**Hand-over after the visit to the spare-parts warehouse**

Pickers there push loaded trolleys between halls all day, and backs are suffering. They want a battery-driven cargo cart that follows a walking person by itself.

- Load: 100 kg in standard 600 x 400 mm crates, which must not slide off. The load's centre stays within 100 mm of the deck's middle and 250 mm above it.
- Loading surface between 450 and 600 mm high.
- Follows at 1.2 m/s. Reverses at 0.3 m/s at most.
- Turns round in a 1.7 m aisle.
- Takes 5 degree ramps, and 10 mm lift sills at a walk.
- Stops within 1 m from 1.2 m/s on the level, and holds on the ramp with its power off. A stop control at each end.
- Passes doors 800 mm clear. Parks under packing tables with 750 mm of height and 1,000 mm of depth.
- The platform lift leaves 100 kg for the empty cart.
- Three hours of following on the level per charge.
- The site's vehicles are all 12 V, and the tender fixes 480 W of drive power.
- From -10 to 50 °C, with wet floors and splashes.
- Their one technician must reach battery, fuses and motor controllers alone, with the cargo deck left on.

We expect to sell 200 a year. Works cost should stay under 3,000 euros.

The maker is a small steel fabricator with a machine shop. There is money for a few simple moulds, but none for press tools or costly dies, and only two fitters assemble.

## Design

**Loads from the site**

I calculate with 180 kg: 100 kg of goods and 80 kg of cart. The goods' centre lies at 764 mm and the cart's at about 330 mm, so the laden centre is about 570 mm high.

- Ramp: 180 x 9.81 x sin 5° = 154 N. With 2 % rolling drag (35 N) the wheels must push 189 N.
- A castor carries up to about 480 N, with the load 100 mm forward. A drive wheel carries up to about 750 N, with the load back and to its side.
- For sill blows I take three times these.

**Turning in the aisle without tipping**

1. *Two driven rear wheels steer by their speed difference, with castors in front.* Steered wheels on this 488 mm wheelbase at 45 degrees of lock sweep a circle of nearly 2 m, too wide for the aisle. Turning about the drive axle, the furthest point is a castor swung outward, 750 mm away: 1.5 m in all.

2. *Two castors, not one.* With the load 100 mm to one side and the castors trailing, a single castor lets the cart tip at about 7 degrees, too near the ramp's 5. Two castors, 446 mm apart, give about 17.

3. *The castors are sprung.* Four rigid wheels would unload one driver on an uneven floor. The spring gives 28 N/mm x 8 mm = 224 N as fitted and 504 N after 10 mm of travel, barely over the 480 N of a steady run. The 18 mm stem slides and turns in two lined bushes; a needle bearing lets the spring turn with the fork.

**A drive that fits between the wheels**

4. *Brushed 240 W motors, each with two spur stages.* 71/14 x 82/14 = 29.7, so 2,400 rpm becomes 81 rpm, or 1.46 m/s on a 346 mm tyre. Each wheel needs 189 x 0.173 / 2 = 16 N m on the ramp and gets 0.8 x 29.7 x 0.94 = 22 N m lasting, 40 N m peak. A worm set at about 65 % would give 15 N m and fall short. An in-line reducer inboard of the mounting face doesn't fit: each drive has 148 mm from that face to the cart's middle, and motor with brake takes 124. So the gears lie outboard of the motor, in a flat case whose nose reaches into the rim.

5. *Shaft and bearings.* The wheel's middle lies 38 mm outside the middle of the 6203 bearing. At three times 750 N the 17 mm shaft of 42CrMo4 sees 86 N m / 482 mm³ = 178 MPa, and yields at about 750. The bearing carries 1.9 x 2,250 = 4.3 kN, against a static rating of about 4.7 kN. At 40 N m the output teeth carry 780 N on a 16 mm face, so the gears are case hardened.

6. *A spring-applied 1 N m brake on each motor.* Through the gears both give 2 x 29.7 / 0.173 = 343 N, against 154 N on the ramp. They stop the cart at 1.9 m/s²; in reverse, with the load in its zone, the castors lift only at about 2.6.

**A deck over a closed box**

7. *Box, posts, deck.* A welded steel box, 782 x 400 x 110 mm, lies between the wheels. A deck frame straight on its lid would come to about 410 mm, too low, and would load the lid's seal. Four posts lift it to 514 mm.

8. *Deck frame of 25 x 25 x 1.5 tube under a 2 mm plate.* 1,000 N midway between the posts but 100 mm to one side puts 794 N on one beam. Over its 448 mm span that gives 89 N m, about 92 MPa. A 600 mm crate along the deck spreads the load and at least halves that, so a threefold sill blow stays under 140 of S235's 235 MPa.

9. *Rails and end guards of 19 mm tube.* Their feet leave 704 x 450 mm clear, and the covers behind the stop buttons 674 mm of that length, so the 600 x 400 crate lies flat.

10. *The electronics come out below.* With the deck on, only a 50 mm slot is left over the lid. A side door would cut the wall that carries load past the hatch. So battery, fuses and boards stand on a tray that closes the floor. Twelve screws out, it sinks 40 degrees on a rear hinge and hangs on a damped stay, its grip about 10 mm off the ground.

**Energy, descents and stopping**

11. *Lithium iron phosphate battery, 12.8 V, 40 Ah, 4.9 kg.* Three hours allow 512 / 3 = 170 W. I expect about 130 W on the level. Lead for the same usable energy would use up most of the lift's margin.

12. *Braking resistors.* A full or cold battery refuses charge, so each motor has a 1 ohm resistor on a sink whose fins hang in the open air under the floor. A 75 °C thermostat stops the cart.

13. *Two stop channels.* A button at each end opens both; either channel drops drive power and closes the brakes. The buttons stand in the end guards, 620 mm high; in the deck's skirt they would sit at 460, below the usual 600. Their heads stay 5 mm inside the deck's rim, so a wall doesn't hit them, and a folded cover keeps crates off their backs. Their leads come up through the deck.

**Making 200 a year without costly dies**

- Sheet pieces: laser cut and folded or rolled, most of them then welded and powder coated. This needs no press tools; tabs set the drive brackets in the floor. The guards' mesh is made on the turret punch.
- Frame tubes: sawn, and drilled where needed, one section throughout. Rail and guard tubes: bent, or sawn and coped.
- Castor housings: milled from steel. Gears: hobbed.
- Rims and castor forks: A356, sand cast with draft, machined at the fits and on the rim's face. A die can't be paid for by 400 of each.
- Gear plates and cases: milled 6061; bearing seats and dowel holes share a set-up.
- Shafts, hubs, posts, bushes: turned; running seats ground.
- Moulds: only castor centre, castor tyre and drive tyre.
- Gaskets and battery pad: cut on steel-rule dies.
- Heat sinks: sawn from extruded profile.
- Bought: motors with brakes and encoders, bearings, seals, battery, switchgear, camera, computer, sensors, stay, fasteners.

**Leads over a moving hinge**

- Every lead leaving the tray is gripped between acetal combs on the tray and again on the floor, with a free loop over the hinge.
- Motor, brake and encoder leads drop through floor grommets.
- The deck has one plug, on a duct through the lid.

**Assembly and service**

1. Weld and coat box, deck, rails and guards. Stick the load label on the deck.
2. Build up the tray, hang it, screw it shut and pin the stay.
3. Build each drive on its gear plate, bolt it to its bracket, then fit the wheel and the sink with its resistor.
4. Press in the castor sleeves; fit forks and caps.
5. Fit switchgear and sensors; lay leads from above and close the combs.
6. Close the lid, screw in the posts, set on the deck, then rails and guards, the stop buttons with their covers, the four deck screws and the deck's plug.
7. Test brakes, each stop channel alone and the reverse limit, then following under load.

A drive comes off whole on four screws, but its leads run through the combs on the floor, so deck and lid must come off as well.

**Check against the brief**

- 100 kg in its zone: met for deck beams and drive shafts by the sums above. Not shown for the castor springs: 480 of 504 N hangs on my estimate of the cart's weight. Down a ramp with the load forward, a castor carries about 570 N, and in a full stop on the level up to 480 + 343 x 571 / 488 / 2 = 680 N, so it can sink onto its bump ring. Stiffer springs are to be worked out. The outer drive bearings have little to spare at a sill, 4.3 of 4.7 kN before any side load, which must still be added; they, the drive brackets, box floor and castor mounts are to be load-tested.
- Crates: met for the lowest, 674 x 450 mm clear. They must be lifted over rails 152 mm above the deck. Crates stacked higher are held only by the one below; interlocking rims or a strap must be agreed with the buyer.
- Loading height: met, 514 mm.
- Following speed: met, 1.46 m/s at rated motor speed. Tracking a person isn't shown and is to be tested. Reverse: met, limited to 0.3 m/s by the controller.
- Aisle: met, 1.5 m.
- Ramp: met on torque, 16 of 22 N m; wet grip to be tested.
- Sills: to be tested. At a walk the cart has 130 J and lifting the castors takes about 10. From standstill with the load forward it may stall.
- Stop within 1 m: to be tested, above all on wet floors. The brakes alone need 0.38 m with full grip. With the load forward the drive wheels keep only about 405 N in such a stop and slide below a friction of 0.85; if that costs the metre, the castors need brakes too.
- Holding without power: met on torque; wet grip to be tested.
- Stop at each end: met, at 620 mm.
- Doors: met, 562 mm; 758 mm with both castors swung out.
- Parking: met, 667 mm high and 818 long, or 891 with castors turned forward.
- Mass: met. The rated figure is 74 kg and my own estimate is nearer 80; weigh the first cart.
- Three hours: to be tested.
- 12 V, 480 W: met, 2 x 240 W.
- Temperature and splashes: to be tested. The battery won't charge when cold, so the buyer must be asked for a charging place above 0 °C.
- Technician's access: to be tested. Battery, fuses and motor controllers come down with the deck on, but hands reach the controllers only from the sides, between castor and drive wheel. Computer and contactor still need deck and lid off.
- Cost: not costed. Brushed motors, sand castings and folded sheet serve it, but safety-rated detection ahead may use up much of the 3,000 euros. Price the cart with this detection before release, and time the first carts: that two fitters manage 200 a year isn't shown.

Two dangers I can't accept:

- Protection of people in its way: missed. There is no contact bumper and no rear sensor. Before release it needs a safety edge across the rear, within the 109 mm left for parking, and safety-rated detection ahead that stops it short of anyone, also down a ramp, where the brakes alone need 0.7 m, and more if the wheels slide. The edge must give by well over the 43 mm that they need there from 0.3 m/s, and each tenth of a second before they bite adds 30 mm. Still to be worked out are the edge's holder, low enough to meet a foot before the wheels do and clear of brake levers and main switch, the detector's place and range, and how both open the two stop channels.
- A load outside its zone is unsafe on a slope. A printed label on the deck marks the zone for the load's centre, a 200 mm circle round the middle, and the height limit, 500 mm for an evenly filled stack. Before release, tilt, braking and uphill starting tests must prove both. At peak torque the wheels push with 2 x 40 / 0.173 = 462 N; on 180 kg that is 2.6 m/s², just where the castors lift with the load back, so the drivers' 36 A peak must be cut first.

The model lacks the load label, the rear safety edge and the safety-rated detection ahead.

Still open: the empty cart rests on its castors' top stops, so it is unsprung; if a driver slips on uneven floors, the springs need less preload. Very long descents can trip the thermostats, at 50 °C after about 5 minutes down 5 degrees; the buyer must name the longest ramp.

design.py (build123d, millimetres) builds the pieces and their assembly, and ends with product, the parts list, where each made piece names the folder of its shop programs. Its other words: bodies: what moves as one, the first standing still; joins: how the copies of a body hold; joints: a tree, each at 0 in the pose drawn; stops: copies that meet at the end of a range; loops: pins that close a linkage; couples: gears, screws, belts and cables; rolls: how it runs on the floor; springs: their two ends; cables: drawn only; order: each copy with the way it comes from, and how far; show: about six seconds of the product at work; along: threaded on before the wire is fixed; carries: the load of its use; yearly: how many are made in a year; spec: the ratings, loads, sizes and flows of such a product; drives: what moves each axis; tools: tool points with their payload. Part 1 of 4:

FILE: design.py
"""Auto following cargo cart, 100 kg: x toward the drive wheels, y across, z up from the floor."""
from functools import cache
from math import acos, asin, cos, degrees, radians, sin, sqrt, tan

from build123d import *


SIDES = (-1, 1)  # left, right
WELD_GAP = 0.1  # fit-up of welded pieces
WALL_T = 2  # walls, lid and skirt
TUBE, TUBE_T, TUBE_R = 25, 1.5, 3  # square frame tube
CLEAR = {3: 3.4, 4: 4.5, 5: 5.5, 6: 6.6, 8: 9, 10: 11}  # ISO 273 clearance holes
LOOSE = {4: 5, 5: 6.5, 8: 10, 10: 12}  # wider ones, where the screw's other side is a weldment
PITCH = {3: 0.5, 4: 0.7, 5: 0.8, 6: 1, 8: 1.25, 10: 1.5, 12: 1.75}  # ISO 261 coarse threads
SEAT_OVER, PLASTIC_UNDER = 0.005, 0.08  # k5 shaft seats and plastic housing seats of bearings
PRESS, CAP_PRESS = 0.03, 0.08  # interference of pressed gears and stems, and of the housing caps
LEAD = 0.5  # lead-in chamfers

# Chassis box
BOX_L, BOX_W, BOX_R, BOX_H, BOX_Z = 782, 400, 26, 110, 268
FLOOR_T, FLOOR_LIFT = 2, 8  # the floor lies so far up in the walls, which hide the service tray
FLOOR_UNDER, BOX_TOP = BOX_Z + FLOOR_LIFT, BOX_Z + BOX_H
FLOOR_Z = FLOOR_UNDER + FLOOR_T
INNER_L, INNER_W, INNER_R = (BOX_L - 2 * (WALL_T + WELD_GAP), BOX_W - 2 * (WALL_T + WELD_GAP), BOX_R - WALL_T - WELD_GAP)
FLANGE_T, OPENING_L, OPENING_W, OPENING_R = 3, 734, 362, 10  # lid flange
GASKET_T, GASKET_SET = 3, 2  # soft closed-cell EPDM, 15 kPa at a quarter: free and squeezed
LID_Z = BOX_TOP + GASKET_SET
LID_TOP = LID_Z + WALL_T
POST_TUBE_Z = BOX_TOP - FLANGE_T - TUBE / 2
BAY_W, BAY_DEEP, BAY_H = 160, 32, 40  # camera notch in the front top edge
BAY_X = -BOX_L / 2 + BAY_DEEP
BAY_LEDGE = 30  # flange behind the notch
LID_SCREWS = [(sx * 378, sy * 125) for sx in SIDES for sy in SIDES] + [(-340, 0)]
BOSS_D, BOSS_HEAD_D, BOSS_L, BOSS_TAP = 10, 12, 14, 8  # blind M5 bosses of lid and tray
RIB, RIB_X, RIB_Y = (410, 20, 3), 6, 165  # ribs under the lid
AERIAL_AT, AERIAL_HOLE = (-318, 0), 8
DUCT_AT, DUCT_D = (293, -112), 46
DUCT_H, DUCT_BORE, DUCT_THREAD, DUCT_PITCH, DUCT_STUB = 40, 23.5, 32, 1.5, 12
OUTLET_THREAD, OUTLET_STUB, OUTLET_TAP = 25, 8, 12  # the duct is tapped M25 x 1.5 for the deck's socket
OUTLET_D, OUTLET_H, OUTLET_GRIP, DECK_PLUG_D, DECK_PLUG_L = 23, 15, 10, 27, 34  # M23 x 1 circular connector
DUCT_SEAL_T, DUCT_SEAL_SET = 2, 1.6  # free and squeezed
BULKHEAD_T, BULKHEAD_H, BULKHEAD_LEG = 2, 74, 25
GROMMET_HOLE, GROMMET_BORE = 28, 21
AERIAL_D, SIGNAL_D, MOTOR_LEAD_D = 2.5, 4, 4.5  # leads that are gripped where they leave the box
SENSOR_D, SENSOR_Y, BOX_SENSOR_Z, DECK_SENSOR_Z = 18, 120, 318, 460  # M18 x 1 barrel sensors
PANEL_HOLE, PANEL_Y, BOX_PANEL_Z = 22.5, 35, 328  # IEC 60947-5-1 22 mm panel holes
CAMERA_W, CAMERA_H, CAMERA_DEEP, CAMERA_Z = 91, 28, 17.5, 364
LENS_PITCH, CAMERA_PITCH, CAMERA_EAR_T, CAMERA_PLUG, CAMERA_PLUG_Y = 75, 105, 3, 16, -20
CLINCH = {4: (5.4, 7.9), 5: (6.4, 8.7)}  # self-clinching nuts: hole and body

# Posts and deck
POST_X, POST_Y = (-218, 230), 170
POST_D, POST_AF, FLAT_H = (22, 24), (17, 19), 18  # front, rear
FLAT_Z = (75, 15)  # spanner flats over the lid; the front ones lie behind the skirt
STUD_L, POST_TAP, BUSH_D, BUSH_SHANK = 18, 18, 20, 16
SPIGOT_D, SPIGOT_H, SOCKET_D, SOCKET_DEEP = 14, 3, 16, 4  # each post enters its bush under the deck, with room for the two weldments
DECK_BUSH_D, DECK_BUSH_H, DECK_BUSH_SHANK, POST_KEY_HOLE, WASHER_T = 25, 8, 3, 18, 1.6
DECK_L, DECK_W, DECK_R, DECK_Z = 816, 560, 20, 514
TIER_H, TIER_LAP, SEAM, SKIRT_H = 14, 1, 2, 66
PLATE_T = 2
SKIRT_Z = DECK_Z - TIER_H - SEAM - SKIRT_H
FRAME_Z = DECK_Z - PLATE_T - TUBE / 2
BEAM_Z = FRAME_Z - TUBE / 2
POST_H = BEAM_Z - DECK_BUSH_H - LID_TOP
TIE_X, KEY_HOLE, STUD_HOLE, CLIP_HOLE, CLIP_DROP = (-285, 0, 285), 16, 8, 6.5, 7
SKIRT_FLANGE_W = 30
STOP_BAY_W, STOP_BAY_DEEP, STOP_BAY_R = 290, 27, 6  # a recess in each end of the skirt, open below, for the sensors in front and the gauge behind
STOP_BAY_X, STOP_BAY_H = DECK_L / 2 - STOP_BAY_DEEP, BEAM_Z - SKIRT_Z
BEAM_L = DECK_L - 2 * (WALL_T + WELD_GAP)
ALL_TIES = sorted([*TIE_X, *[s * (BEAM_L - TUBE) / 2 for s in SIDES]])
TIE_L = 2 * POST_Y - TUBE
OUTRIGGER_L = DECK_W / 2 - WALL_T - WELD_GAP - POST_Y - TUBE / 2
OUTRIGGER_Y = POST_Y + (TUBE + OUTRIGGER_L) / 2
CORNER_T, CORNER_L, CORNER_W, CORNER_R = 6, 106, 93, 16  # tapped plates under the feet
CORNER_AT = (TIE_X[2] + TUBE / 2, POST_Y + TUBE / 2)
PAYLOAD, LOAD_ZONE, LOAD_HEIGHT = 100, 100, 250  # kg, with its centre so far from the deck's middle and so high over it at most; the printed label that marks the zone is left off
REVERSE_SPEED = 300  # mm/s, the controller's limit

# Rails and end guards
RAIL_D, RAIL_BEND, RAIL_TOP, BAR_Z = 19, 29, 657, 540
RAIL_T, COPE_BACK, LEG_SET = 2, 4, 4  # tube wall, blunt cope tips, leg's depth in its foot
RAIL_X, RAIL_Y, GUARD_X, GUARD_Y = 329, 250, 377, 221
FOOT_D, FOOT_T, FOOT_PCD = 50, 6, 35
LEG_Z = DECK_Z + FOOT_T - LEG_SET
MESH_T, MESH_HOLE, MESH_PITCH, MESH_COUNT, MESH_FIELD = 1.2, 7, 11, (14, 8), 88  # the holes lie on each side of a solid field, which carries a stop button
MESH_Z = (BAR_Z + RAIL_TOP) / 2
STOP_Z, STOP_LEAD_X = 620, GUARD_X + MESH_T / 2 - 30  # the buttons' height, and where their leads come up through the deck
STOP_COVER, STOP_COVER_FOOT, STOP_COVER_SCREWS = (40, 80, 39), 16, [(s * 29, 0) for s in SIDES]  # width, height and depth
MESH_W = 2 * GUARD_Y - RAIL_D - 2 * WELD_GAP
MESH_H = RAIL_TOP - BAR_Z - RAIL_D - 2 * WELD_GAP
MESH_R = RAIL_BEND - RAIL_D / 2 - WELD_GAP

# Drive wheel: z along the axle, outward from the middle of the tyre
AXLE_X, TRACK, TYRE_R, TYRE_W, WHEEL_ANGLE = 225, 480, 173, 60, 49
TREAD_COUNT, TREAD_W, TREAD_DEEP, TREAD_SLANT, TREAD_RINGS = 60, 2.4, 2, 20, (-8, 0, 8)
STRETCH = 4  # how far the rim stretches the flat-free tyre's radius
RIM_R, BARREL_R, RIM_FACE = 128.5, 116, 27
BED_R, BED_W, RIM_BACK, RIM_SEAT, SPOKE_BACK = 122, 48, -32, 8, 10
SPOKES, SPOKE_W, WINDOW_IN, WINDOW_R, LAND, FIELD_Z = 5, 40, 49, 5, 4.5, 24.5
SLOT_FROM, SLOT_TO, SLOT_W, SLOT_Z = 48, 104, 15, 21
RIM_PARTING, RIM_STOCK, DRAFT, CAST_R, WINDOW_DEEP = 19, 2, 3, 2, 13
CAP_D, CAP_T, CAP_Z, DISH_D, DISH_Z, WHEEL_PCD, CAP_CBORE, CAP_CBORE_DEEP = 60, 13, 20, 82, 22, 45, 11.5, 6
PILOT_D, NUT_ROOM, CAP_POCKET = 32, 26, 7

# Castor: z up from the floor
CASTOR_X, CASTOR_Y, TRAIL, CASTOR_R, CASTOR_W = -326, 223, 63, 93, 44
HOUSING_D, HOUSING_TOP, HOUSING_FOOT_W, HOUSING_BLEND, HOUSING_EDGE_R = 50, 357, 58, 10, 2
HOUSING_FLAT = CASTOR_Y - BOX_W / 2
HOUSING_CAP_D, HOUSING_CAP_T = 45, 2
PLUG_D, PLUG_L, PLUG_BORE, PRY, SPRING_ROOM = 32, 5, 27, 0.8, 43
CROWN_Z, CROWN_D, CROWN_H = 237, 48, 15
SPRING_D, SPRING_WIRE = 34, 4
SPRING_FITTED, SPRING_FREE, SPRING_COILS, TRAVEL = 42, 50, 3.5, 10
STEM_D, STEM_PLAY, STEM_SET, STEM_TAP = 18, 0.08, 28, 17
GUIDE_BUSH, GUIDE_OVER, GUIDE_SUNK = (STEM_D, 20, 10), 0.05, 0.5  # ISO 3547 wrapped bushes, lined with PTFE, as oversize as they come
THRUST_BEARING, THRUST_RACE_T = (25, 42, 6), 3  # AXK 2542 between an AS and an LS washer
SLEEVE_D, SLEEVE_PLAY, SLEEVE_FLANGE_T, SLEEVE_TOP = THRUST_BEARING[0], 0.06, 3, 333
BUMP_D, BUMP_H, STOP_WASHER = 24, 8, (8.4, 24, 2)
FORK_W, FORK_GAP, FORK_ARCH, FORK_ARCH_R, FORK_DRAFT = 70, 52, 37, 14, 2
# Fork sections under the crown: front edge (x, z), rear edge (x, z), width, corner radius
FORK_ROWS = [((-21, -5), (21, -5), 42, 19), ((-26, -17), (31, -14), 58, 19), ((-24, -31), (38, -24), 67, 13), ((-17, -46), (43, -36), FORK_W, 8)]
FORK_DROP, FORK_EDGE_R, BLADE_STEPS = CROWN_Z - CASTOR_R, 6, 8
FORK_TIP = ((TRAIL - 20, -FORK_DROP - 10), (TRAIL + 20, -FORK_DROP + 10))
# below the shoulder the blades run straight to the axle
FORK_ROWS += [(*[tuple(a + (b - a) * k / BLADE_STEPS for a, b in zip(p, q)) for p, q in zip(FORK_ROWS[-1], FORK_TIP)], FORK_W, FORK_EDGE_R) for k in range(1, BLADE_STEPS + 1)]
PAD_D, PAD_GAP, BOLT_SEAT, SPOT_D, STEM_SCREW_SEAT, AXLE_HOLE = 22, 48, 33.4, 18, 35.4, 8.2
CENTRE_R, CENTRE_W, CENTRE_T, CENTRE_HUB_D, CENTRE_RIB_T = 72, 40, 3.5, 28.5, 2.6
CENTRE_WINDOW, CENTRE_SPOKE_W, CENTRE_WINDOW_R = (22, 62), 10, 8
CENTRE_KEY_H, CENTRE_WAIST, CENTRE_FILLET = 4, 19.6, 0.9
CASTOR_TREADS, CASTOR_SHOULDER, CASTOR_GROOVE = 60, 10, 1
CASTOR_BEARING, SPACER_D, SPACER_BORE = (8, 22, 7), 12, 8.2  # 608

# Drive unit: z outward from the motor's face, y up from the axle
MOUNT_Y = 148
STAGE_1, STAGE_2 = (0.8, 14, 71), (1.25, 14, 82)  # module, pinion and wheel teeth
SHIFT, BACKLASH = 0.3, 0.06  # pinions shifted out, wheels in
COUNTER_Y = -STAGE_2[0] * (STAGE_2[1] + STAGE_2[2]) / 2
MOTOR_Y = COUNTER_Y + STAGE_1[0] * (STAGE_1[1] + STAGE_1[2]) / 2
RATIO = STAGE_1[2] / STAGE_1[1] * STAGE_2[2] / STAGE_2[1]
GEAR_PLATE_T, GEAR_PLATE_W, GEAR_PLATE_TOP, GEAR_PLATE_LOW, GEAR_PLATE_R = 16, 148, 90, 2, 8
CASE_R, LOBE_R, LOBE_Y = 66, 41, -56
ROOM_R, LOBE_ROOM_R, ROOM_TOP, CASE_TOP, NOSE_D, NOSE_TOP = 55, 32, 48, 60, 54, 70
CASE_SCREWS = [(s * x, y) for s in SIDES for x, y in ((39, -53), (60.5, 0), (30, 52.5))]
DOWELS, DOWEL_D, DOWEL_L, DOWEL_DEEP = [(55, -26), (-50, 34)], 4, 12, 8
MOUNT_SCREWS = [(s * 64, y) for s in SIDES for y in (16, 76)]
MOUNT_DOWELS, MOUNT_DOWEL_OUT, MOUNT_DOWEL_HOLE, MOUNT_SLOT_L = [(s * 66, 46) for s in SIDES], 4, 4.3, 7  # one in a hole of the bracket and one in a slot
SMALL_BEARING, WHEEL_BEARING, SEAL = (12, 28, 8), (17, 40, 12), (30, 40, 7)  # 6001, 6203, DIN 3760
WEB_BORE, HUB_FACE_D = 34, 24  # the web between bearing and seal, and the hub's face on the inner ring
END_PLAY, RELIEF_D, RELIEF_DEEP = 0.3, 22, 1
GEAR_1_Z, GEAR_1_W, GEAR_1_BORE = 18, 10, 14
GEAR_2_Z, GEAR_2_W, GEAR_2_BORE, GEAR_2_HOLES = 30, 16, 20, (6, 16, 62)  # count, size, circle
SHOULDER_D, COLLAR_D, SHAFT_SEAT_END, SHAFT_END = 15, 24, 97, 117
COUNTER_KEY, GEAR_KEY, HUB_KEY = (5, 10, 22), (6, 14, 38), (5, 25, 80)  # DIN 6885 A: width, length, middle
KEY_SEAT, KEY_WAY = {5: 3, 6: 3.5}, {5: 2.3, 6: 2.8}  # DIN 6885 depths in shaft and hub
WHEEL_MID = TRACK / 2 - MOUNT_Y
HUB_SEAT = WHEEL_MID + RIM_SEAT
HUB_BODY_D, HUB_NOSE_L, HUB_FLANGE_T, HUB_PILOT_L, HUB_FLOOR = 32, 12, 12, 4, 98
MOTOR_D, MOTOR_L, MOTOR_PILOT, MOTOR_PCD, PINION_HOLE, MOTOR_SHAFT = 102, 80, (36, 3), 66, 16, 10
MOTOR_CBORE, MOTOR_CBORE_DEEP = 9.5, 6
BRACKET_T, BRACKET_W, BRACKET_H = 5, 180, 108
BRACKET_LEG, BRACKET_NOTCH = (70, 30), 54  # gussets at top and bottom, motor notch
TAB_X, TAB_W, TAB_PLAY = 55, 20, 0.2  # two tabs set each bracket in the floor
MOTOR_LEAD_Y = 78  # where the leads leave the motor
FLOOR_GROMMET_X, FLOOR_GROMMET_Y, FLOOR_GROMMET_HOLE, FLOOR_LEAD_PITCH = 240, 105, 36, 7.5
FLOOR_LEADS = {name: ((k - 1.5) * FLOOR_LEAD_PITCH, d) for k, (name, d) in enumerate((("encoder", SIGNAL_D), ("brake", SIGNAL_D), ("motor A", MOTOR_LEAD_D), ("motor B", MOTOR_LEAD_D)))}  # outward in their grommet

# Braking resistors: each stands with its thermostat on a finned sink, which closes a window in the floor from below; y is outward
SINK_X, SINK_Y, SINK_L, SINK_T = 352, 110, 66, 12
FINS, FIN_PITCH, FIN_H, FIN_ROOT, FIN_TIP = 15, 9, 40, 3, 1.6
SINK_WINDOW, SINK_SCREWS, SINK_TAP = (50, 104, 4), [(sx * 9, sy * 58) for sx in SIDES for sy in SIDES], 7.5
RESISTOR, RESISTOR_BODY_W, RESISTOR_Y, THERMOSTAT_Y, THERMOSTAT_H = (47, 65, 24), 27, 6, -41, 15
RESISTOR_SCREWS = [(sx * 18.5, RESISTOR_Y + sy * 17.5) for sx in SIDES for sy in SIDES]  # the 37 x 35 pattern of 100 W housed resistors

# Service tray: it closes a hatch in the floor from below and carries battery, fuses and boards; unscrewed, it sinks on its hinge and hangs on a damped stay, clear of the ground
HATCH_X, HATCH, HATCH_R, HATCH_LAP = -57, (322, 340), 22, 22
SERVICE_T, SERVICE_Z = 2, FLOOR_UNDER - GASKET_SET  # thickness and top face
SERVICE_SCREWS = ([(HATCH_X + x, s * (HATCH[1] + HATCH_LAP) / 2) for x in (-156, -52, 52, 156) for s in SIDES]
                  + [(HATCH_X + s * (HATCH[0] + HATCH_LAP) / 2, y) for s in SIDES for y in (-62, 62)])
SERVICE_FRONT, SERVICE_REAR = (HATCH_X + s * (HATCH[0] / 2 + HATCH_LAP) for s in SIDES)
GRIP_W, GRIP_H = 90, 18
HINGE_X, HINGE_Y, HINGE_Z, HINGE_PIN, HINGE_HOLE = SERVICE_REAR + 12, 163, 258, 6, (6.3, 7.5)  # the wider hole lets the screws draw the tray up
LUG_T, LUG_R, LUG_GAP, LUG_FOOT, LUG_TAB = 3, 9, 1, (14, 44), 10
FLOOR_LUG_Y, TRAY_LUG_Y = (HINGE_Y + s * (LUG_GAP + LUG_T) / 2 for s in SIDES)
TRAY_SWING, STAY_X, STAY_Y, STAY_LUG_H = 40, -30, 150, 14  # the stay runs from a lug on the front post crossmember to one on the tray
STAY_TUBE, STAY_ROD_D, STAY_EYE_D, STAY_NECK = (15, 150), 6, 14, 13
BATTERY_X, BATTERY = -119, (150, 260, 92)
TRAY_H, PAD_T, PAD_SET = 25, 5, 3.5
STRAP_T, STRAP_W, STRAP_FOOT, STRAP_STUD_Y = 2, 40, 22, 147
BATTERY_Z = SERVICE_Z + WALL_T + PAD_SET
BOARDS_X, DRIVER, DRIVER_Y, CONTROLLER, BOARD_T, BOARD_INSET, BOARD_R = 45, (110, 100), 112, (110, 100), 1.6, 5, 3
STANDOFF_D, STANDOFF_H, STUD_LENGTH = 4.2, 10, 12  # self-clinching standoffs and flush studs
BOARD_Z = SERVICE_Z - SERVICE_T + STANDOFF_H
DRIVER_PLUGS = {"supply": (-22, 43), "motor": (15, 0), "signal": (-48, 5.5), "brake": (-34, -42), "resistor": (44, 33)}  # keyed sockets
DRIVER_FUSE, FUSE_PEG = (0, 43), 2.4  # the blade fuse holder and the hole for its peg
CONTROL_PLUGS = {"supply": (47, 31), "contactor": (47, 16), "thermostats": (47, 0), "charge": (47, -29), "deck": (24, -43), "battery": (34, 44), "radio": (-47, 12), "computer": (-47, -6),
                 **{f"{name} {s}": (x, s * y) for s in SIDES for name, x, y in (("driver", -24, 43), ("encoder", -1, 43), ("box sensor", -47, 28))}}  # keyed sockets
# Units on studs: middle of the foot, and the pitch of their two studs across the cart
UNITS = {"Vision computer": ((-268, -70, FLOOR_Z), 112), "Radio receiver": ((-268, 70, FLOOR_Z), 62), "Contactor": ((274, -36, FLOOR_Z), 62), "Negative bar": ((274, 62, FLOOR_Z), 84),
         "Main fuse": ((-27, 66, SERVICE_Z), 70), "Branch fuses": ((-27, -66, SERVICE_Z), 70)}
EAR_T = 4
FLOOR_STUDS, SERVICE_STUDS = ([(x, y + s * pitch / 2) for (x, y, z), pitch in UNITS.values() if z == level for s in SIDES] for level in (FLOOR_Z, SERVICE_Z))
STRAP_STUDS = [(BATTERY_X, s * STRAP_STUD_Y) for s in SIDES]

# Loom: every lead that leaves the tray is gripped between two combs on the tray's bridge and between two on the floor, and stands in a free loop over the hinge
COMB_L, COMB_H, COMB_T, COMB_PINCH, COMB_SCREW_Y = 328, 17, 10, 0.1, (-134, -45, 45, 134)  # the pinch is a share of each lead's diameter
BRIDGE_W, BRIDGE_X, BRIDGE_Z = 332, (102, 120), 317
BRIDGE_LEG = [(120, 307), (100, 299), (85, SERVICE_Z), (55, SERVICE_Z), (80, 309), (102, 309)]  # it swings 3 mm clear of the hatch's rear corner
TRAY_COMB, FLOOR_COMB = (112, BRIDGE_Z + COMB_H), (212, FLOOR_Z + GASKET_SET + COMB_H)  # x and z of the leads
LOOP_R, LOOP_RISE = 22.5, 80  # radius and steepest slope of the loops
LOOM = {"box sensor -1": (-159.5, 4), "computer": (-152.5, 5), "charge minus": (-86.5, 4), "resistor -1": (-79, 6), "charge plus": (-71, 4), "driver plus -1": (-63, 5), "deck": (-54.5, 7),
        "driver plus 1": (-36, 5), "charge inhibit": (-29, 3), "logic plus": (-20, 5), "thermostat -1": (-3.5, 4), "thermostat 1": (3.5, 4), "contactor": (12, 4), "precharge": (20, 2),
        "logic minus": (33, 3), "driver minus -1": (55, 5), "battery plus": (64, 7), "battery minus": (75, 7), "driver minus 1": (85, 5), "resistor 1": (145, 6), "radio": (152.5, 4), "box sensor 1": (159.5, 4),
        **{f"{name} {s}": (s * (FLOOR_GROMMET_Y + y), d) for s in SIDES for name, (y, d) in FLOOR_LEADS.items()}}  # each lead's place and diameter
TRAY_COMB_SCREWS, FLOOR_COMB_SCREWS = ([(x, y) for y in COMB_SCREW_Y] for x, _ in (TRAY_COMB, FLOOR_COMB))
WALL_CLIP_X, WALL_CLIP_Z, WALL_LEAD_D = (-160, 60), 315, 5  # two leads run forward along each side wall

BASE = (Align.CENTER, Align.CENTER, Align.MIN)
FRONT, REAR = (-1, 0, 0), (1, 0, 0)


def ring_of(diameter, count, start=0):
    """Points evenly spaced on a circle."""
    return [(diameter / 2 * cos(radians(start + 360 * k / count)), diameter / 2 * sin(radians(start + 360 * k / count))) for k in range(count)]


def corners(size, inset):
    return [(sx * (size[0] / 2 - inset), sy * (size[1] / 2 - inset)) for sx in SIDES for sy in SIDES]


# Feet: x, y and turn; the first of a foot's three screws points away from the lower bar
FEET = {"Rail": [(sx * RAIL_X, sy * RAIL_Y, 90 - 90 * sx) for sy in SIDES for sx in SIDES], "Guard": [(sx * GUARD_X, sy * GUARD_Y, 90 * sy) for sx in SIDES for sy in SIDES]}
FOOT_SCREWS = [(x + u, y + v) for x, y, turn in FEET["Rail"] + FEET["Guard"] for u, v in ring_of(FOOT_PCD, 3, turn)]
POSTS = [(x, s * POST_Y) for x in POST_X for s in SIDES]
BULKHEAD_HOLES = [(s * SENSOR_Y, BOX_SENSOR_Z - FLOOR_Z - BULKHEAD_H / 2) for s in SIDES]
BUSH_HOLES = [(s * POST_Y, BUSH_SHANK, BUSH_SHANK) for s in SIDES]
BEAM_HOLES = [(x, POST_KEY_HOLE, POST_KEY_HOLE) for x in POST_X]
MOTOR_SCREWS = [(x, MOTOR_Y + y) for x, y in ring_of(MOTOR_PCD, 4, 45)]
OUTRIGGER_HOLES = [(0, STUD_HOLE, KEY_HOLE)]
DECK_STUDS = [(TIE_X[1], s * OUTRIGGER_Y) for s in SIDES]  # they hold the deck plate down between its corners
CLIP_Y = (-SENSOR_Y, 0, SENSOR_Y)
TIE_HOLES = [(y, 0, CLIP_HOLE) for y in CLIP_Y]
STANDOFFS = [(BOARDS_X + x, middle + y) for middle, size in ((0, CONTROLLER), (-DRIVER_Y, DRIVER), (DRIVER_Y, DRIVER)) for x, y in corners(size, BOARD_INSET)]
DUCT_TOP = LID_TOP + DUCT_SEAL_SET + DUCT_H
DECK_LEADS = ring_of(13, 5)
STOP_BAY_HOLES = {"front": [(s * SENSOR_Y, SENSOR_D + 0.5) for s in SIDES], "rear": [(SENSOR_Y, PANEL_HOLE)]}
SINK_TAPS = SINK_SCREWS + RESISTOR_SCREWS + [(0, THERMOSTAT_Y)]
FLOOR_SINK_SCREWS = [(SINK_X + x, s * SINK_Y + y) for s in SIDES for x, y in SINK_SCREWS]


def outline(points, plane=Plane.XY):
    """A face through (x, y) corners; (x, y, r) rounds that corner."""
    with BuildSketch(plane) as face:
        Polygon(*[p[:2] for p in points], align=None)
        for p in points:
            if len(p) == 3:
                fillet(face.vertices().sort_by_distance((p[0], p[1], 0))[0], p[2])
    return face.sketch


def half_section(points):
    """The (radius, z) half section of a round piece."""
    return outline(points, Plane.XZ)


def band(length, width, radius, wall):
    with BuildSketch() as face:
        RectangleRounded(length, width, radius)
        RectangleRounded(length - 2 * wall, width - 2 * wall, radius - wall, mode=Mode.SUBTRACT)
    return face.sketch


def channel(width, leg, t, plane=Plane.XY):
    """A bent U, inner radius t, its back on the x axis and its legs toward +y."""
    w = width / 2
    return outline([(-w, leg), (-w, 0, 2 * t), (w, 0, 2 * t), (w, leg), (w - t, leg), (w - t, t, t), (t - w, t, t), (t - w, leg)], plane)


def round_holes(points, diameter, plane=Plane.XY):
    with BuildSketch(plane) as face:
        with Locations(*points):
            Circle(diameter / 2)
    return face.sketch


# ---------------------------------------------------------------- chassis box
def make_box_wall():
    with BuildPart() as wall:
        extrude(band(BOX_L, BOX_W, BOX_R, WALL_T), BOX_H)
        with BuildSketch(Plane.YZ.offset(-BOX_L / 2)):
            with Locations((0, BOX_H)):
                Rectangle(BAY_W + 2 * WELD_GAP, 2 * (BAY_H + WELD_GAP))
            with Locations(*[(s * SENSOR_Y, BOX_SENSOR_Z - BOX_Z) for s in SIDES]):
                Circle(SENSOR_D / 2 + 0.25)
        extrude(amount=WALL_T, mode=Mode.SUBTRACT)
        # main switch and charge socket
        extrude(round_holes([(s * PANEL_Y, BOX_PANEL_Z - BOX_Z) for s in SIDES], PANEL_HOLE, Plane.YZ.offset(BOX_L / 2)), -WALL_T, mode=Mode.SUBTRACT)
    return wall.part


def hatch_corners(lap):
    x, y, r = HATCH[0] / 2 + lap, HATCH[1] / 2 + lap, HATCH_R
    return [(HATCH_X - x, -y, r), (HATCH_X + x, -y, r), (HATCH_X + x, y, r), (HATCH_X - x, y, r)]


BOSS_HOLE, BOSS_ROOM = BOSS_D + 2 * WELD_GAP, BOSS_HEAD_D + 0.5  # in the steel and in the gaskets


def make_box_floor():
    """Walls and crossmembers carry the load past the hatch: with 100 kg aboard on two diagonal wheels its corners see about 60 MPa at most."""
    with BuildPart() as floor:
        with BuildSketch():
            RectangleRounded(INNER_L, INNER_W, INNER_R)
        extrude(amount=FLOOR_T)
        extrude(outline(hatch_corners(0)), FLOOR_T, mode=Mode.SUBTRACT)
        for points, diameter in (([(FLOOR_GROMMET_X, s * FLOOR_GROMMET_Y) for s in SIDES], FLOOR_GROMMET_HOLE), (SERVICE_SCREWS + FLOOR_COMB_SCREWS, BOSS_HOLE), (FLOOR_STUDS, 4),
                                 (FLOOR_SINK_SCREWS, CLEAR[4])):
            extrude(round_holes(points, diameter), FLOOR_T, mode=Mode.SUBTRACT)
        with BuildSketch():
            with Locations(*[(SINK_X, s * SINK_Y) for s in SIDES]):
                RectangleRounded(*SINK_WINDOW)
            with Locations((AXLE_X, 0)):
                with GridLocations(2 * TAB_X, 2 * MOUNT_Y - BRACKET_T, 2, 2):
                    Rectangle(TAB_W + TAB_PLAY, BRACKET_T + TAB_PLAY)
            with Locations(*[(HINGE_X, s * FLOOR_LUG_Y) for s in SIDES]):
                Rectangle(LUG_TAB + TAB_PLAY, LUG_T + TAB_PLAY)
        extrude(amount=FLOOR_T, mode=Mode.SUBTRACT)
    return floor.part


def make_screw_boss():
    """Blind, so that no water follows the thread; its head stands in the gasket and is the stop that the screw clamps on."""
    r, head, end = BOSS_D / 2, BOSS_HEAD_D / 2, GASKET_SET - BOSS_L
    with BuildPart() as boss:
        revolve(half_section([(0, end), (r - LEAD, end), (r, end + LEAD), (r, 0), (head, 0), (head, GASKET_SET), *tapped_end(5, GASKET_SET, BOSS_TAP)]))
    return boss.part


def tray_plate():
    with BuildSketch() as face:
        add(outline(hatch_corners(HATCH_LAP)))
        for points, diameter in ((SERVICE_SCREWS, LOOSE[5]), (STANDOFFS, STANDOFF_D), (SERVICE_STUDS, 4), (STRAP_STUDS, 5)):
            add(round_holes(points, diameter), mode=Mode.SUBTRACT)
    return face.sketch


def make_service_tray():
    """A grip is folded down from its front edge; the hand lifts 60 N there to shut it."""
    t, x = SERVICE_T, SERVICE_FRONT - 3 * SERVICE_T
    with BuildPart() as tray:
        extrude(tray_plate(), t)
        extrude(outline([(SERVICE_FRONT, 0), (SERVICE_FRONT, t), (x, t, 2 * t), (x, t - GRIP_H), (x + t, t - GRIP_H), (x + t, 0, t)], Plane.XZ), GRIP_W / 2, both=True)
    return tray.part


def hinge_lug(foot, hole):
    """An eye about the origin, on a straight foot between two points."""
    with BuildPart() as lug:
        with BuildSketch():
            with BuildLine():
                Line(*foot)
                CenterArc((0, 0), LUG_R, 0, 360)
            make_hull()
            Circle(hole / 2, mode=Mode.SUBTRACT)
        extrude(amount=LUG_T)
    return lug.part


def make_floor_lug():
    """Its tab sets it in the floor."""
    y = FLOOR_UNDER - HINGE_Z
    with BuildPart() as lug:
        add(hinge_lug([(s * (LUG_R + 2), y) for s in SIDES], HINGE_HOLE[0]))
        with Locations((0, y)):
            Box(LUG_TAB, 2 * FLOOR_T, LUG_T, align=BASE)
    return lug.part


def make_tray_lug():
    y = SERVICE_Z - SERVICE_T - HINGE_Z
    return hinge_lug([(-x, y) for x in LUG_FOOT], HINGE_HOLE[1])


def make_stay_lug():
    with BuildPart() as lug:
        with BuildSketch():
            Circle(LUG_R)
            Rectangle(2 * LUG_R, STAY_LUG_H, align=(Align.CENTER, Align.MAX))
            Circle(HINGE_HOLE[0] / 2, mode=Mode.SUBTRACT)
        extrude(amount=LUG_T)
    return lug.part


def bridge_leg():
    """The (x, z) corners of a leg, from where its bend ends."""
    z = BRIDGE_Z - 2 * WALL_T
    return [(BRIDGE_X[0], z), (BRIDGE_X[1], z), *BRIDGE_LEG]


def make_loom_bridge():
    """It spans the three boards, and carries the tray's combs over the hinge."""
    t, (front, rear) = WALL_T, BRIDGE_X
    with BuildPart() as bridge:
        extrude(channel(BRIDGE_W, 3 * t, t, Plane((front, 0, BRIDGE_Z), (0, 1, 0), FRONT)), rear - front, dir=REAR)
        for s in SIDES:
            extrude(outline(bridge_leg(), Plane.XZ.offset(s * BRIDGE_W / 2)), t, dir=(0, s, 0))
        extrude(round_holes(TRAY_COMB_SCREWS, CLINCH[5][0], Plane.XY.offset(BRIDGE_Z)), -t, mode=Mode.SUBTRACT)
    return bridge.part


def comb_face():
    with BuildSketch() as face:
        Rectangle(COMB_L, COMB_H, align=(Align.CENTER, Align.MAX))
        for y, diameter in LOOM.values():
            with Locations((y, COMB_PINCH * diameter / 2)):
                Circle(diameter / 2, mode=Mode.SUBTRACT)
    return face.sketch


def make_loom_comb():
    """Two of them, notch to notch on y = 0, grip each lead by itself."""
    with BuildPart() as comb:
        extrude(comb_face(), COMB_T)
        extrude(round_holes([(y, COMB_T / 2) for y in COMB_SCREW_Y], CLEAR[5], Plane.XZ), COMB_H, mode=Mode.SUBTRACT)
    return comb.part


def sink_face():
    """The profile, with the base's top on the x axis."""
    root, tip, low = FIN_ROOT / 2, FIN_TIP / 2, -SINK_T - FIN_H
    middles = [(k - (FINS - 1) / 2) * FIN_PITCH for k in range(FINS)]
    fins = [p for y in middles for p in ((y - root, -SINK_T, 2), (y - tip, low, 0.6), (y + tip, low, 0.6), (y + root, -SINK_T, 2))]
    return outline([(fins[0][0], 0, 0.6), fins[0][:2], *fins[1:-1], fins[-1][:2], (fins[-1][0], 0, 0.6)])


def make_heat_sink():
    """Its fins hang in the open air and run along the cart; it is bedded on sealant round the window, and the resistor on heat paste."""
    with BuildPart() as sink:
        extrude(Plane.YZ * sink_face(), SINK_L / 2, both=True)
        with Locations(*SINK_TAPS):
            add(turned([(0, 0), *tapped_end(4, 0, SINK_TAP)]), mode=Mode.SUBTRACT)
    return sink.part


def make_tray_gasket():
    with BuildPart() as gasket:
        extrude(outline(hatch_corners(HATCH_LAP)), GASKET_T)
        extrude(outline(hatch_corners(0)), GASKET_T, mode=Mode.SUBTRACT)
        extrude(round_holes(SERVICE_SCREWS, BOSS_ROOM), GASKET_T, mode=Mode.SUBTRACT)
    return gasket.part


def lid_corners(length, width, radius, gap):
    """The plan of the box with the camera notch in its front edge."""
    x, y, bay_x, bay_y = length / 2, width / 2, BAY_X + gap, BAY_W / 2 + gap
    return [(-x, -y, radius), (x, -y, radius), (x, y, radius), (-x, y, radius), (-x, bay_y), (bay_x, bay_y, 2 * WALL_T), (bay_x, -bay_y, 2 * WALL_T), (-x, -bay_y)]


def lid_opening():
    x, y, ledge_x, ledge_y = OPENING_L / 2, OPENING_W / 2, BAY_X + BAY_LEDGE, BAY_W / 2 + BAY_LEDGE
    return [(u, v, OPENING_R) for u, v in ((-x, -y), (x, -y), (x, y), (-x, y), (-x, ledge_y), (ledge_x, ledge_y), (ledge_x, -ledge_y), (-x, -ledge_y))]


def make_lid_flange():
    with BuildPart() as flange:
        extrude(outline(lid_corners(INNER_L, INNER_W, INNER_R, WELD_GAP)), FLANGE_T)
        extrude(outline(lid_opening()), FLANGE_T, mode=Mode.SUBTRACT)
        extrude(round_holes(LID_SCREWS, BOSS_HOLE), FLANGE_T, mode=Mode.SUBTRACT)
    return flange.part


def make_lid_gasket():
    with BuildPart() as gasket:
        extrude(outline(lid_corners(BOX_L, BOX_W, BOX_R, 0)), GASKET_T)
        extrude(outline(lid_opening()), GASKET_T, mode=Mode.SUBTRACT)
        extrude(round_holes(LID_SCREWS, BOSS_ROOM), GASKET_T, mode=Mode.SUBTRACT)
    return gasket.part


def make_lid():
    with BuildPart() as lid:
        extrude(outline(lid_corners(BOX_L, BOX_W, BOX_R, 0)), WALL_T)
        for points, diameter in ((LID_SCREWS, LOOSE[5]), (POSTS, LOOSE[10]), ([DUCT_AT], DUCT_THREAD + 0.5), ([AERIAL_AT], AERIAL_HOLE)):
            extrude(round_holes(points, diameter), WALL_T, mode=Mode.SUBTRACT)
    return lid.part


def make_lid_rib():
    """It keeps the lid down on the gasket between the posts."""
    with BuildPart() as rib:
        with BuildSketch():
            Rectangle(*RIB[:2])
        extrude(amount=RIB[2])
    return rib.part


def make_camera_bay():
    """Its back wall lies on z = 0, with two cheeks and a sill folded toward the front; y is up."""
    t, bend = WALL_T, 2 * WALL_T
    with BuildPart() as bay:
        extrude(channel(BAY_W, BAY_DEEP, t, Plane.XZ.offset(-bend)), bend - BAY_H, dir=(0, -1, 0))
        sill = [(bend, 0), (0, 0, bend - 0.001), (0, BAY_DEEP), (t, BAY_DEEP), (t, t, t - 0.001), (bend, t)]
        extrude(outline(sill, Plane.YZ), BAY_W / 2 - bend, both=True)
        y = CAMERA_Z - BOX_TOP + BAY_H
        extrude(round_holes([(s * CAMERA_PITCH / 2, y) for s in SIDES], CLINCH[4][0]), t, mode=Mode.SUBTRACT)
        extrude(round_holes([(-CAMERA_PLUG_Y, y)], CAMERA_PLUG), t, mode=Mode.SUBTRACT)
    return bay.part


def make_bulkhead():
    """A channel that backs the two castor housings; its web lies on z = 0, y is up."""
    with BuildPart() as bulkhead:
        extrude(channel(BULKHEAD_H, BULKHEAD_LEG, BULKHEAD_T, Plane.YZ), INNER_W / 2, both=True)
        extrude(round_holes(BULKHEAD_HOLES, GROMMET_HOLE), BULKHEAD_T, mode=Mode.SUBTRACT)
    return bulkhead.part


def square_tube(length, holes=()):
    """Frame tube along x; holes: (x, size in the top wall or 0, size in the bottom wall)."""
    with BuildPart() as tube:
        extrude(Plane.YZ * band(TUBE, TUBE, TUBE_R, TUBE_T), length / 2, both=True)
        for x, top, bottom in holes:
            if top:
                extrude(round_holes([(x, 0)], top), TUBE, mode=Mode.SUBTRACT)
            extrude(round_holes([(x, 0)], bottom), -TUBE, mode=Mode.SUBTRACT)
    return tube.part


def make_floor_crossmember():
    return square_tube(INNER_W)


def make_post_crossmember():
    return square_tube(INNER_W, BUSH_HOLES)


BUSH_HEAD = FLANGE_T + GASKET_SET


def make_post_bush():
    """Its head stands on the crossmember and reaches the lid; tapped M10."""
    r, shank, end = BUSH_D / 2, BUSH_SHANK / 2 - WELD_GAP, -TUBE
    with BuildPart() as bush:
        revolve(half_section([(5, end), (shank - LEAD, end), (shank, end + LEAD), (shank, 0), (r, 0), (r, BUSH_HEAD - LEAD), (r - LEAD, BUSH_HEAD), (5, BUSH_HEAD)]))
    return bush.part


BRACKET_TOP = FLOOR_UNDER - TYRE_R
BRACKET_LOW = BRACKET_TOP - BRACKET_H


def bracket_tabs():
    with BuildSketch() as face:
        with Locations(*[(s * TAB_X, BRACKET_TOP) for s in SIDES]):
            Rectangle(TAB_W, 2 * FLOOR_T)
    return face.sketch


def bracket_openings():
    with BuildSketch() as face:
        add([round_holes([(0, MOTOR_Y)], 2 * BRACKET_NOTCH), round_holes(MOUNT_SCREWS, CLEAR[8]), round_holes(MOUNT_DOWELS[:1], MOUNT_DOWEL_HOLE)])
        with Locations(MOUNT_DOWELS[1]):
            SlotOverall(MOUNT_SLOT_L, MOUNT_DOWEL_HOLE)
    return face.sketch


def make_drive_bracket():
    """Its web lies on z = 0 against the gear plate, with two gussets folded inboard; y is up from the axle."""
    top, low = BRACKET_TOP, BRACKET_LOW
    with BuildPart() as bracket:
        extrude(channel(BRACKET_W, BRACKET_LEG[0], BRACKET_T, Plane.XZ.offset(-low)), BRACKET_H, dir=(0, 1, 0))
        extrude(outline([(low, BRACKET_LEG[1]), (top, BRACKET_LEG[0]), (low, BRACKET_LEG[0])], Plane.YZ), BRACKET_W, both=True, mode=Mode.SUBTRACT)
        extrude(bracket_tabs(), BRACKET_T)
        extrude(bracket_openings(), BRACKET_T, mode=Mode.SUBTRACT)
    return bracket.part


TRAY_W, TRAY_L = BATTERY[0] + 2 * WALL_T + 2, BATTERY[1] - 10
PAD = (BATTERY[0] - 10, TRAY_L - 10, 5)  # width, length, corner radius


def make_battery_tray():
    with BuildPart() as tray:
        extrude(channel(TRAY_W, TRAY_H, WALL_T, Plane.XZ), TRAY_L / 2, both=True)
    return tray.part


def make_battery_pad():
    with BuildPart() as pad:
        with BuildSketch():
            RectangleRounded(*PAD)
        extrude(amount=PAD_T)
    return pad.part


STRAP_H, STRAP_SPAN = BATTERY_Z + BATTERY[2] + STRAP_T - SERVICE_Z, BATTERY[1] + 2 * STRAP_T + 4


def make_battery_strap():
    t, y, h = STRAP_T, STRAP_SPAN / 2, STRAP_H
    half = [(y - t, h - t, t), (y - t, 0, 2 * t), (y + STRAP_FOOT, 0), (y + STRAP_FOOT, t), (y, t, t), (y, h, 2 * t)]
    with BuildPart() as strap:
        extrude(outline(half + [(-p[0], *p[1:]) for p in reversed(half)], Plane.YZ), STRAP_W / 2, both=True)
        extrude(round_holes([(0, s * STRAP_STUD_Y) for s in SIDES], CLEAR[5]), t, mode=Mode.SUBTRACT)
    return strap.part


def bare_board(size):
    with BuildPart() as board:
        with BuildSketch():
            RectangleRounded(*size, BOARD_R)
        extrude(amount=BOARD_T)
        extrude(round_holes(corners(size, BOARD_INSET), 3.2), BOARD_T, mode=Mode.SUBTRACT)
    return board.part


def make_driver_board():
    with BuildPart() as board:
        add(bare_board(DRIVER))
        with Locations(DRIVER_FUSE):
            Hole(FUSE_PEG / 2)
    return board.part


def make_control_board():
    return bare_board(CONTROLLER)


DUCT_RELIEF = (DUCT_THREAD - 2.2, 3)  # thread relief: diameter, width


def make_cable_duct():
    r, bore, thread, relief, tap = DUCT_D / 2, DUCT_BORE / 2, DUCT_THREAD / 2, DUCT_RELIEF[0] / 2, OUTLET_THREAD / 2
    with BuildPart() as duct:
        revolve(half_section([(bore, -DUCT_STUB), (thread - 1, -DUCT_STUB), (thread, 1 - DUCT_STUB), (thread, -DUCT_RELIEF[1]), (relief, -DUCT_RELIEF[1]), (relief, 0),
                              (r, 0), (r, DUCT_H - 1), (r - 1, DUCT_H), (tap, DUCT_H), (tap, DUCT_H - OUTLET_TAP), (bore, DUCT_H - OUTLET_TAP)]))
    return duct.part


# ---------------------------------------------------------------- posts, deck, rails and guards
STUD_RELIEF = (7.8, 3)  # DIN 76 relief behind the M10 stud


def post(k):
    """A deck post with two spanner flats, and a spigot with an M8 thread above; its M10 stud goes in with a sealing thread lock, and clamps the lid on the bush."""
    r, relief, spigot, top = POST_D[k] / 2, STUD_RELIEF[0] / 2, SPIGOT_D / 2, POST_H + SPIGOT_H
    with BuildPart() as part:
        revolve(half_section([(0, -STUD_L), (4, -STUD_L), (5, 1 - STUD_L), (5, -STUD_RELIEF[1]), (relief, -STUD_RELIEF[1]), (relief, 0), (r, 0),
                              (r, POST_H - LEAD), (r - LEAD, POST_H), (spigot, POST_H), (spigot, top - 1), (spigot - 1, top), *tapped_end(8, top, POST_TAP)]))
        with Locations(*[(0, s * (POST_AF[k] / 2 + r), FLAT_Z[k]) for s in SIDES]):
            Box(2 * r, 2 * r, FLAT_H, align=BASE, mode=Mode.SUBTRACT)
    return part.part


def tapped_end(d, z, depth, way=-1):
    """Half section of a blind tapped hole that starts at z, with its pilot hole and drill point."""
    core, floor = round(d - PITCH[d] + 0.01, 1) / 2, z + way * (depth + 3 * PITCH[d])
    return [(d / 2, z), (d / 2, z + way * depth), (core, z + way * depth), (core, floor), (0, floor + way * core * tan(radians(20)))]


def make_front_post():
    return post(0)


def make_rear_post():
    return post(1)


def make_deck_beam():
    return square_tube(BEAM_L, BEAM_HOLES)


def make_deck_bush():
    """Welded under the beam at z = 0; the deck screw and its washer clamp it on the post, not the tube's wall."""
    r, shank, socket, bore, low, top = DECK_BUSH_D / 2, POST_KEY_HOLE / 2 - WELD_GAP, SOCKET_D / 2, LOOSE[8] / 2, -DECK_BUSH_H, DECK_BUSH_SHANK
    with BuildPart() as bush:
        revolve(half_section([(socket + LEAD, low), (r, low), (r, 0), (shank, 0), (shank, top - LEAD), (shank - LEAD, top), (bore, top), (bore, low + SOCKET_DEEP), (socket, low + SOCKET_DEEP), (socket, low + LEAD)]))
    return bush.part


def make_deck_tie():
    return square_tube(TIE_L, TIE_HOLES)


def make_outrigger():
    return square_tube(OUTRIGGER_L, OUTRIGGER_HOLES)


CORNER_TAPS = [(x - CORNER_AT[0], y - CORNER_AT[1]) for x, y in FOOT_SCREWS if x > 0 and y > 0]


def corner_outline():
    return outline([(0, 0), (CORNER_L, 0), (CORNER_L, CORNER_W, CORNER_R), (0, CORNER_W)])


def make_corner_plate():
    with BuildPart() as plate:
        extrude(corner_outline(), CORNER_T)
        extrude(round_holes(CORNER_TAPS, 4), CORNER_T, mode=Mode.SUBTRACT)
    return plate.part


def stop_bay_notch():
    """The (y, z) corners of the opening in each end of the skirt."""
    y = STOP_BAY_W / 2 - WALL_T
    return [(-y, -1), (y, -1), (y, STOP_BAY_H, STOP_BAY_R), (-y, STOP_BAY_H, STOP_BAY_R)]


def make_deck_skirt():
    with BuildPart() as skirt:
        extrude(band(DECK_L, DECK_W, DECK_R, WALL_T), SKIRT_H)
        extrude(Plane.YZ * outline(stop_bay_notch()), DECK_L / 2, both=True, mode=Mode.SUBTRACT)
    return skirt.part

def stop_bay(end):
    """Its panel lies on z = 0, with two cheeks folded out to the skirt; y is up.

    Sensors and gauge stay inside the deck's rim, so a wall meets rim, skirt and beams."""
    with BuildPart() as bay:
        extrude(channel(STOP_BAY_W, STOP_BAY_DEEP, WALL_T, Plane.XZ), STOP_BAY_H, dir=(0, 1, 0))
        for y, diameter in STOP_BAY_HOLES[end]:
            extrude(round_holes([(y, DECK_SENSOR_Z - SKIRT_Z)], diameter), WALL_T, mode=Mode.SUBTRACT)
    return bay.part


def make_front_stop_bay():
    return stop_bay("front")


def make_rear_stop_bay():
    return stop_bay("rear")


def skirt_corners(inset, corner_r, bay_r, mouth_r=None):
    """The plan of the skirt's inside and its two bays, drawn in by so much."""
    x, y, bay_x, bay_y = DECK_L / 2 - WALL_T - inset, DECK_W / 2 - WALL_T - inset, STOP_BAY_X - WALL_T - inset, STOP_BAY_W / 2 + inset
    quarter = [(bay_x, bay_y, bay_r), (x, bay_y, mouth_r) if mouth_r else (x, bay_y), (x, y, corner_r)]
    half = quarter + [(-p[0], *p[1:]) for p in reversed(quarter)]
    return half + [(-p[0], -p[1], *p[2:]) for p in half]


def make_skirt_flange():
    """It stiffens the skirt's lower edge and both bays, and is what a hand grips there."""
    with BuildPart() as flange:
        extrude(outline(skirt_corners(WELD_GAP, DECK_R - WALL_T - WELD_GAP, 2 * WALL_T)), WALL_T)
        extrude(outline(skirt_corners(WELD_GAP + SKIRT_FLANGE_W, DECK_R, OPENING_R, OPENING_R)), WALL_T, mode=Mode.SUBTRACT)
    return flange.part


TIER = (DECK_L + 2 * TIER_LAP, DECK_W + 2 * TIER_LAP, DECK_R + TIER_LAP)


def make_deck_rim():
    with BuildPart() as rim:
        extrude(band(*TIER, WALL_T), TIER_H - PLATE_T)
    return rim.part


def make_deck_plate():
    with BuildPart() as plate:
        with BuildSketch():
            RectangleRounded(*TIER)
        extrude(amount=PLATE_T)
        extrude(round_holes(FOOT_SCREWS, LOOSE[4] + 0.5), PLATE_T, mode=Mode.SUBTRACT)
        # the deck screws are reached through these, so that the deck lifts off with its rails on
        extrude(round_holes(POSTS, POST_KEY_HOLE), PLATE_T, mode=Mode.SUBTRACT)
        # the stop buttons' leads
        extrude(round_holes([(s * STOP_LEAD_X, 0) for s in SIDES], AERIAL_HOLE), PLATE_T, mode=Mode.SUBTRACT)
    return plate.part


def hoop(half):
    height = RAIL_TOP - LEG_Z
    with BuildPart() as part:
        with BuildLine():
            FilletPolyline((-half, 0, 0), (-half, 0, height), (half, 0, height), (half, 0, 0), radius=RAIL_BEND)
        with BuildSketch():
            with Locations((-half, 0)):
                Circle(RAIL_D / 2)
                Circle(RAIL_D / 2 - RAIL_T, mode=Mode.SUBTRACT)
        sweep()
    return part.part


def lower_bar(half):
    """A tube coped at both ends to the legs of its hoop."""
    with BuildPart() as bar:
        with BuildSketch(Plane.YZ):
            Circle(RAIL_D / 2)
            Circle(RAIL_D / 2 - RAIL_T, mode=Mode.SUBTRACT)
        extrude(amount=half - COPE_BACK, both=True)
        extrude(round_holes([(s * half, 0) for s in SIDES], RAIL_D), RAIL_D, both=True, mode=Mode.SUBTRACT)
    return bar.part


def make_rail_hoop():
    return hoop(RAIL_X)


def make_rail_bar():
    return lower_bar(RAIL_X)


def make_guard_hoop():
    return hoop(GUARD_Y)


def make_guard_bar():
    return lower_bar(GUARD_Y)


def make_guard_mesh():
    w, h = MESH_W / 2, MESH_H / 2
    with BuildPart() as mesh:
        with BuildSketch():
            add(outline([(-w, -h), (w, -h), (w, h, MESH_R), (-w, h, MESH_R)]))
            with Locations(*[(s * (MESH_FIELD + MESH_PITCH * MESH_COUNT[0]) / 2, 0) for s in SIDES]):
                with GridLocations(MESH_PITCH, MESH_PITCH, *MESH_COUNT):
                    Rectangle(MESH_HOLE, MESH_HOLE, mode=Mode.SUBTRACT)
        extrude(amount=MESH_T)
        for points, diameter in (([(0, STOP_Z - MESH_Z)], PANEL_HOLE), (STOP_COVER_SCREWS, CLEAR[4])):
            extrude(round_holes(points, diameter), MESH_T, mode=Mode.SUBTRACT)
    return mesh.part


def make_stop_cover():
    """It keeps crates off a stop button's back and lead; its feet lie on z = 0 against the mesh, y is up."""
    t, x, h = WALL_T, STOP_COVER[0] / 2, STOP_COVER[2]
    half = [(x - t, h - t, t), (x - t, 0, 2 * t), (x + STOP_COVER_FOOT, 0), (x + STOP_COVER_FOOT, t), (x, t, t), (x, h, 2 * t)]
    with BuildPart() as cover:
        extrude(outline(half + [(-p[0], *p[1:]) for p in reversed(half)], Plane.XZ), STOP_COVER[1] / 2, both=True)
        extrude(round_holes(STOP_COVER_SCREWS, CLINCH[4][0]), t, mode=Mode.SUBTRACT)
    return cover.part


def make_foot():
    with BuildPart() as foot:
        Cylinder(FOOT_D / 2, FOOT_T, align=BASE)
        Hole(RAIL_D / 2 + WELD_GAP)
        with PolarLocations(FOOT_PCD / 2, 3):
            Hole(LOOSE[4] / 2)
    return foot.part


# ---------------------------------------------------------------- drive wheel
def wedge(spoke_w, inner, outer, radius=0):
    """The opening between two of five parallel-sided spokes, about the x axis."""
    slope, apex, far = tan(radians(180 / SPOKES)), spoke_w / 2 / sin(radians(180 / SPOKES)), outer + 10
    with BuildSketch() as face:
        Polygon((inner, -(inner - apex) * slope), (far, -(far - apex) * slope), (far, (far - apex) * slope), (inner, (inner - apex) * slope), align=None)
        add(Rot(0, 0, 180) * round_holes([(0, 0)], 2 * outer), mode=Mode.INTERSECT)
        if radius:
            fillet(face.vertices(), radius)
    return face.sketch


def cast_wheel(section):
    """A wheel of that half section with its five windows, the sunk star on its face, a dish round the cap and a slot in each spoke."""
    top = RIM_FACE + RIM_STOCK
    turns = [Rot(0, 0, 360 * k / SPOKES) for k in range(SPOKES)]
    between = Rot(0, 0, 180 / SPOKES)
    window = between * wedge(SPOKE_W, WINDOW_IN, BARREL_R - 1, WINDOW_R)
    with BuildSketch() as star:
        add(between * round_holes([(0, 0)], 2 * (BARREL_R + 1)))
        add([turn * between * wedge(SPOKE_W - 2 * LAND, WINDOW_IN - LAND, RIM_R) for turn in turns], mode=Mode.SUBTRACT)
        fillet(star.vertices(), WINDOW_R)
    with BuildSketch(Plane.XY.offset(top)) as slots:
        with PolarLocations((SLOT_FROM + SLOT_TO) / 2, SPOKES):
            RectangleRounded(SLOT_TO - SLOT_FROM, SLOT_W + 2, 4)
    with BuildPart() as field:
        extrude(Pos(0, 0, top) * star.sketch, top - FIELD_Z, dir=(0, 0, -1), taper=2 * DRAFT)
        fillet(field.edges().group_by(Axis.Z)[0], CAST_R)
    with BuildPart() as grooves:
        extrude(slots.sketch, top - SLOT_Z, dir=(0, 0, -1), taper=3 * DRAFT)
        fillet(grooves.edges().group_by(Axis.Z)[0], CAST_R)
    with BuildPart() as wheel:
        revolve(section)
        for turn in turns:
            for way in SIDES:
                extrude(Pos(0, 0, RIM_PARTING + way * WINDOW_DEEP) * turn * window, WINDOW_DEEP, dir=(0, 0, -way), taper=DRAFT, mode=Mode.SUBTRACT)
        add([field.part, grooves.part], mode=Mode.SUBTRACT)
        revolve(half_section([(0, FIELD_Z), (DISH_D / 2, FIELD_Z), (CAP_D / 2, DISH_Z), (0, DISH_Z)]), mode=Mode.SUBTRACT)
    return wheel.part


BOSS_R, BARREL_BACK_R = 36, BARREL_R + 1.5  # wheel seat and drafted barrel


def make_rim():
    """The skimmed face stands proud of the painted star and windows."""
    bed, pilot = BED_W / 2, PILOT_D / 2
    section = half_section([(pilot + LEAD, RIM_SEAT), (BOSS_R, RIM_SEAT), (BOSS_R + 1, SPOKE_BACK, CAST_R), (BARREL_R, SPOKE_BACK, CAST_R + 1), (BARREL_BACK_R, RIM_BACK), (RIM_R - LEAD, RIM_BACK),
                            (RIM_R, RIM_BACK + LEAD), (RIM_R, -bed), (BED_R, -bed), (BED_R, bed), (RIM_R, bed), (RIM_R, RIM_FACE - LEAD), (RIM_R - LEAD, RIM_FACE),
                            (pilot, RIM_FACE), (pilot, RIM_SEAT + LEAD)])
    with BuildPart() as rim:
        add(cast_wheel(section))
        extrude(round_holes([(0, 0)], CAP_D + 1, Plane.XY.offset(CAP_Z)), CAP_T, mode=Mode.SUBTRACT)
        with PolarLocations(WHEEL_PCD / 2, 4):
            Hole(CLEAR[6] / 2)
    return rim.part


def tyre_side():
    """One side of the tyre's section, from the bead over the sidewall to the crown."""
    w, bead = TYRE_W / 2, BED_W / 2
    return [(BED_R - STRETCH, bead), (RIM_R + 1, bead), (RIM_R + 8, w - 1.5, 8), (TYRE_R - 24, w + 0.5, 40), (TYRE_R - 3, w - 3, 15)]


def make_drive_tyre():
    """A flat-free tyre of microcellular polyurethane, with slanted shoulder grooves and three round its crown."""
    w, side, start = TYRE_W / 2, tyre_side(), max(TREAD_RINGS) + 1
    with BuildPart() as groove:
        sole = [(TYRE_R + 2, start), (TYRE_R - TREAD_DEEP - 0.8, start), (TYRE_R - 3 - TREAD_DEEP, w - 3 - TREAD_DEEP, 13), (TYRE_R - 20, w - 0.6), (TYRE_R - 20, w + 3), (TYRE_R + 2, w + 3)]
        extrude(half_section([(p[0] - TYRE_R + 6, *p[1:]) for p in sole]), TREAD_W / 2, both=True)
    cutter = Pos(TYRE_R - 6, 0, 0) * Rot(0, 0, TREAD_SLANT) * groove.part
    with BuildPart() as tyre:
        revolve(half_section(side + [(TYRE_R, 8, 60), (TYRE_R, -8, 60)] + [(p[0], -p[1], *p[2:]) for p in reversed(side)]))
        for z in TREAD_RINGS:
            revolve(half_section([(TYRE_R - TREAD_DEEP, z - 1.5), (TYRE_R + 1, z - 2), (TYRE_R + 1, z + 2), (TYRE_R - TREAD_DEEP, z + 1.5)]), mode=Mode.SUBTRACT)
        with PolarLocations(0, TREAD_COUNT):
            add([cutter, mirror(cutter, Plane.XY, mode=Mode.PRIVATE)], mode=Mode.SUBTRACT)
    return tyre.part
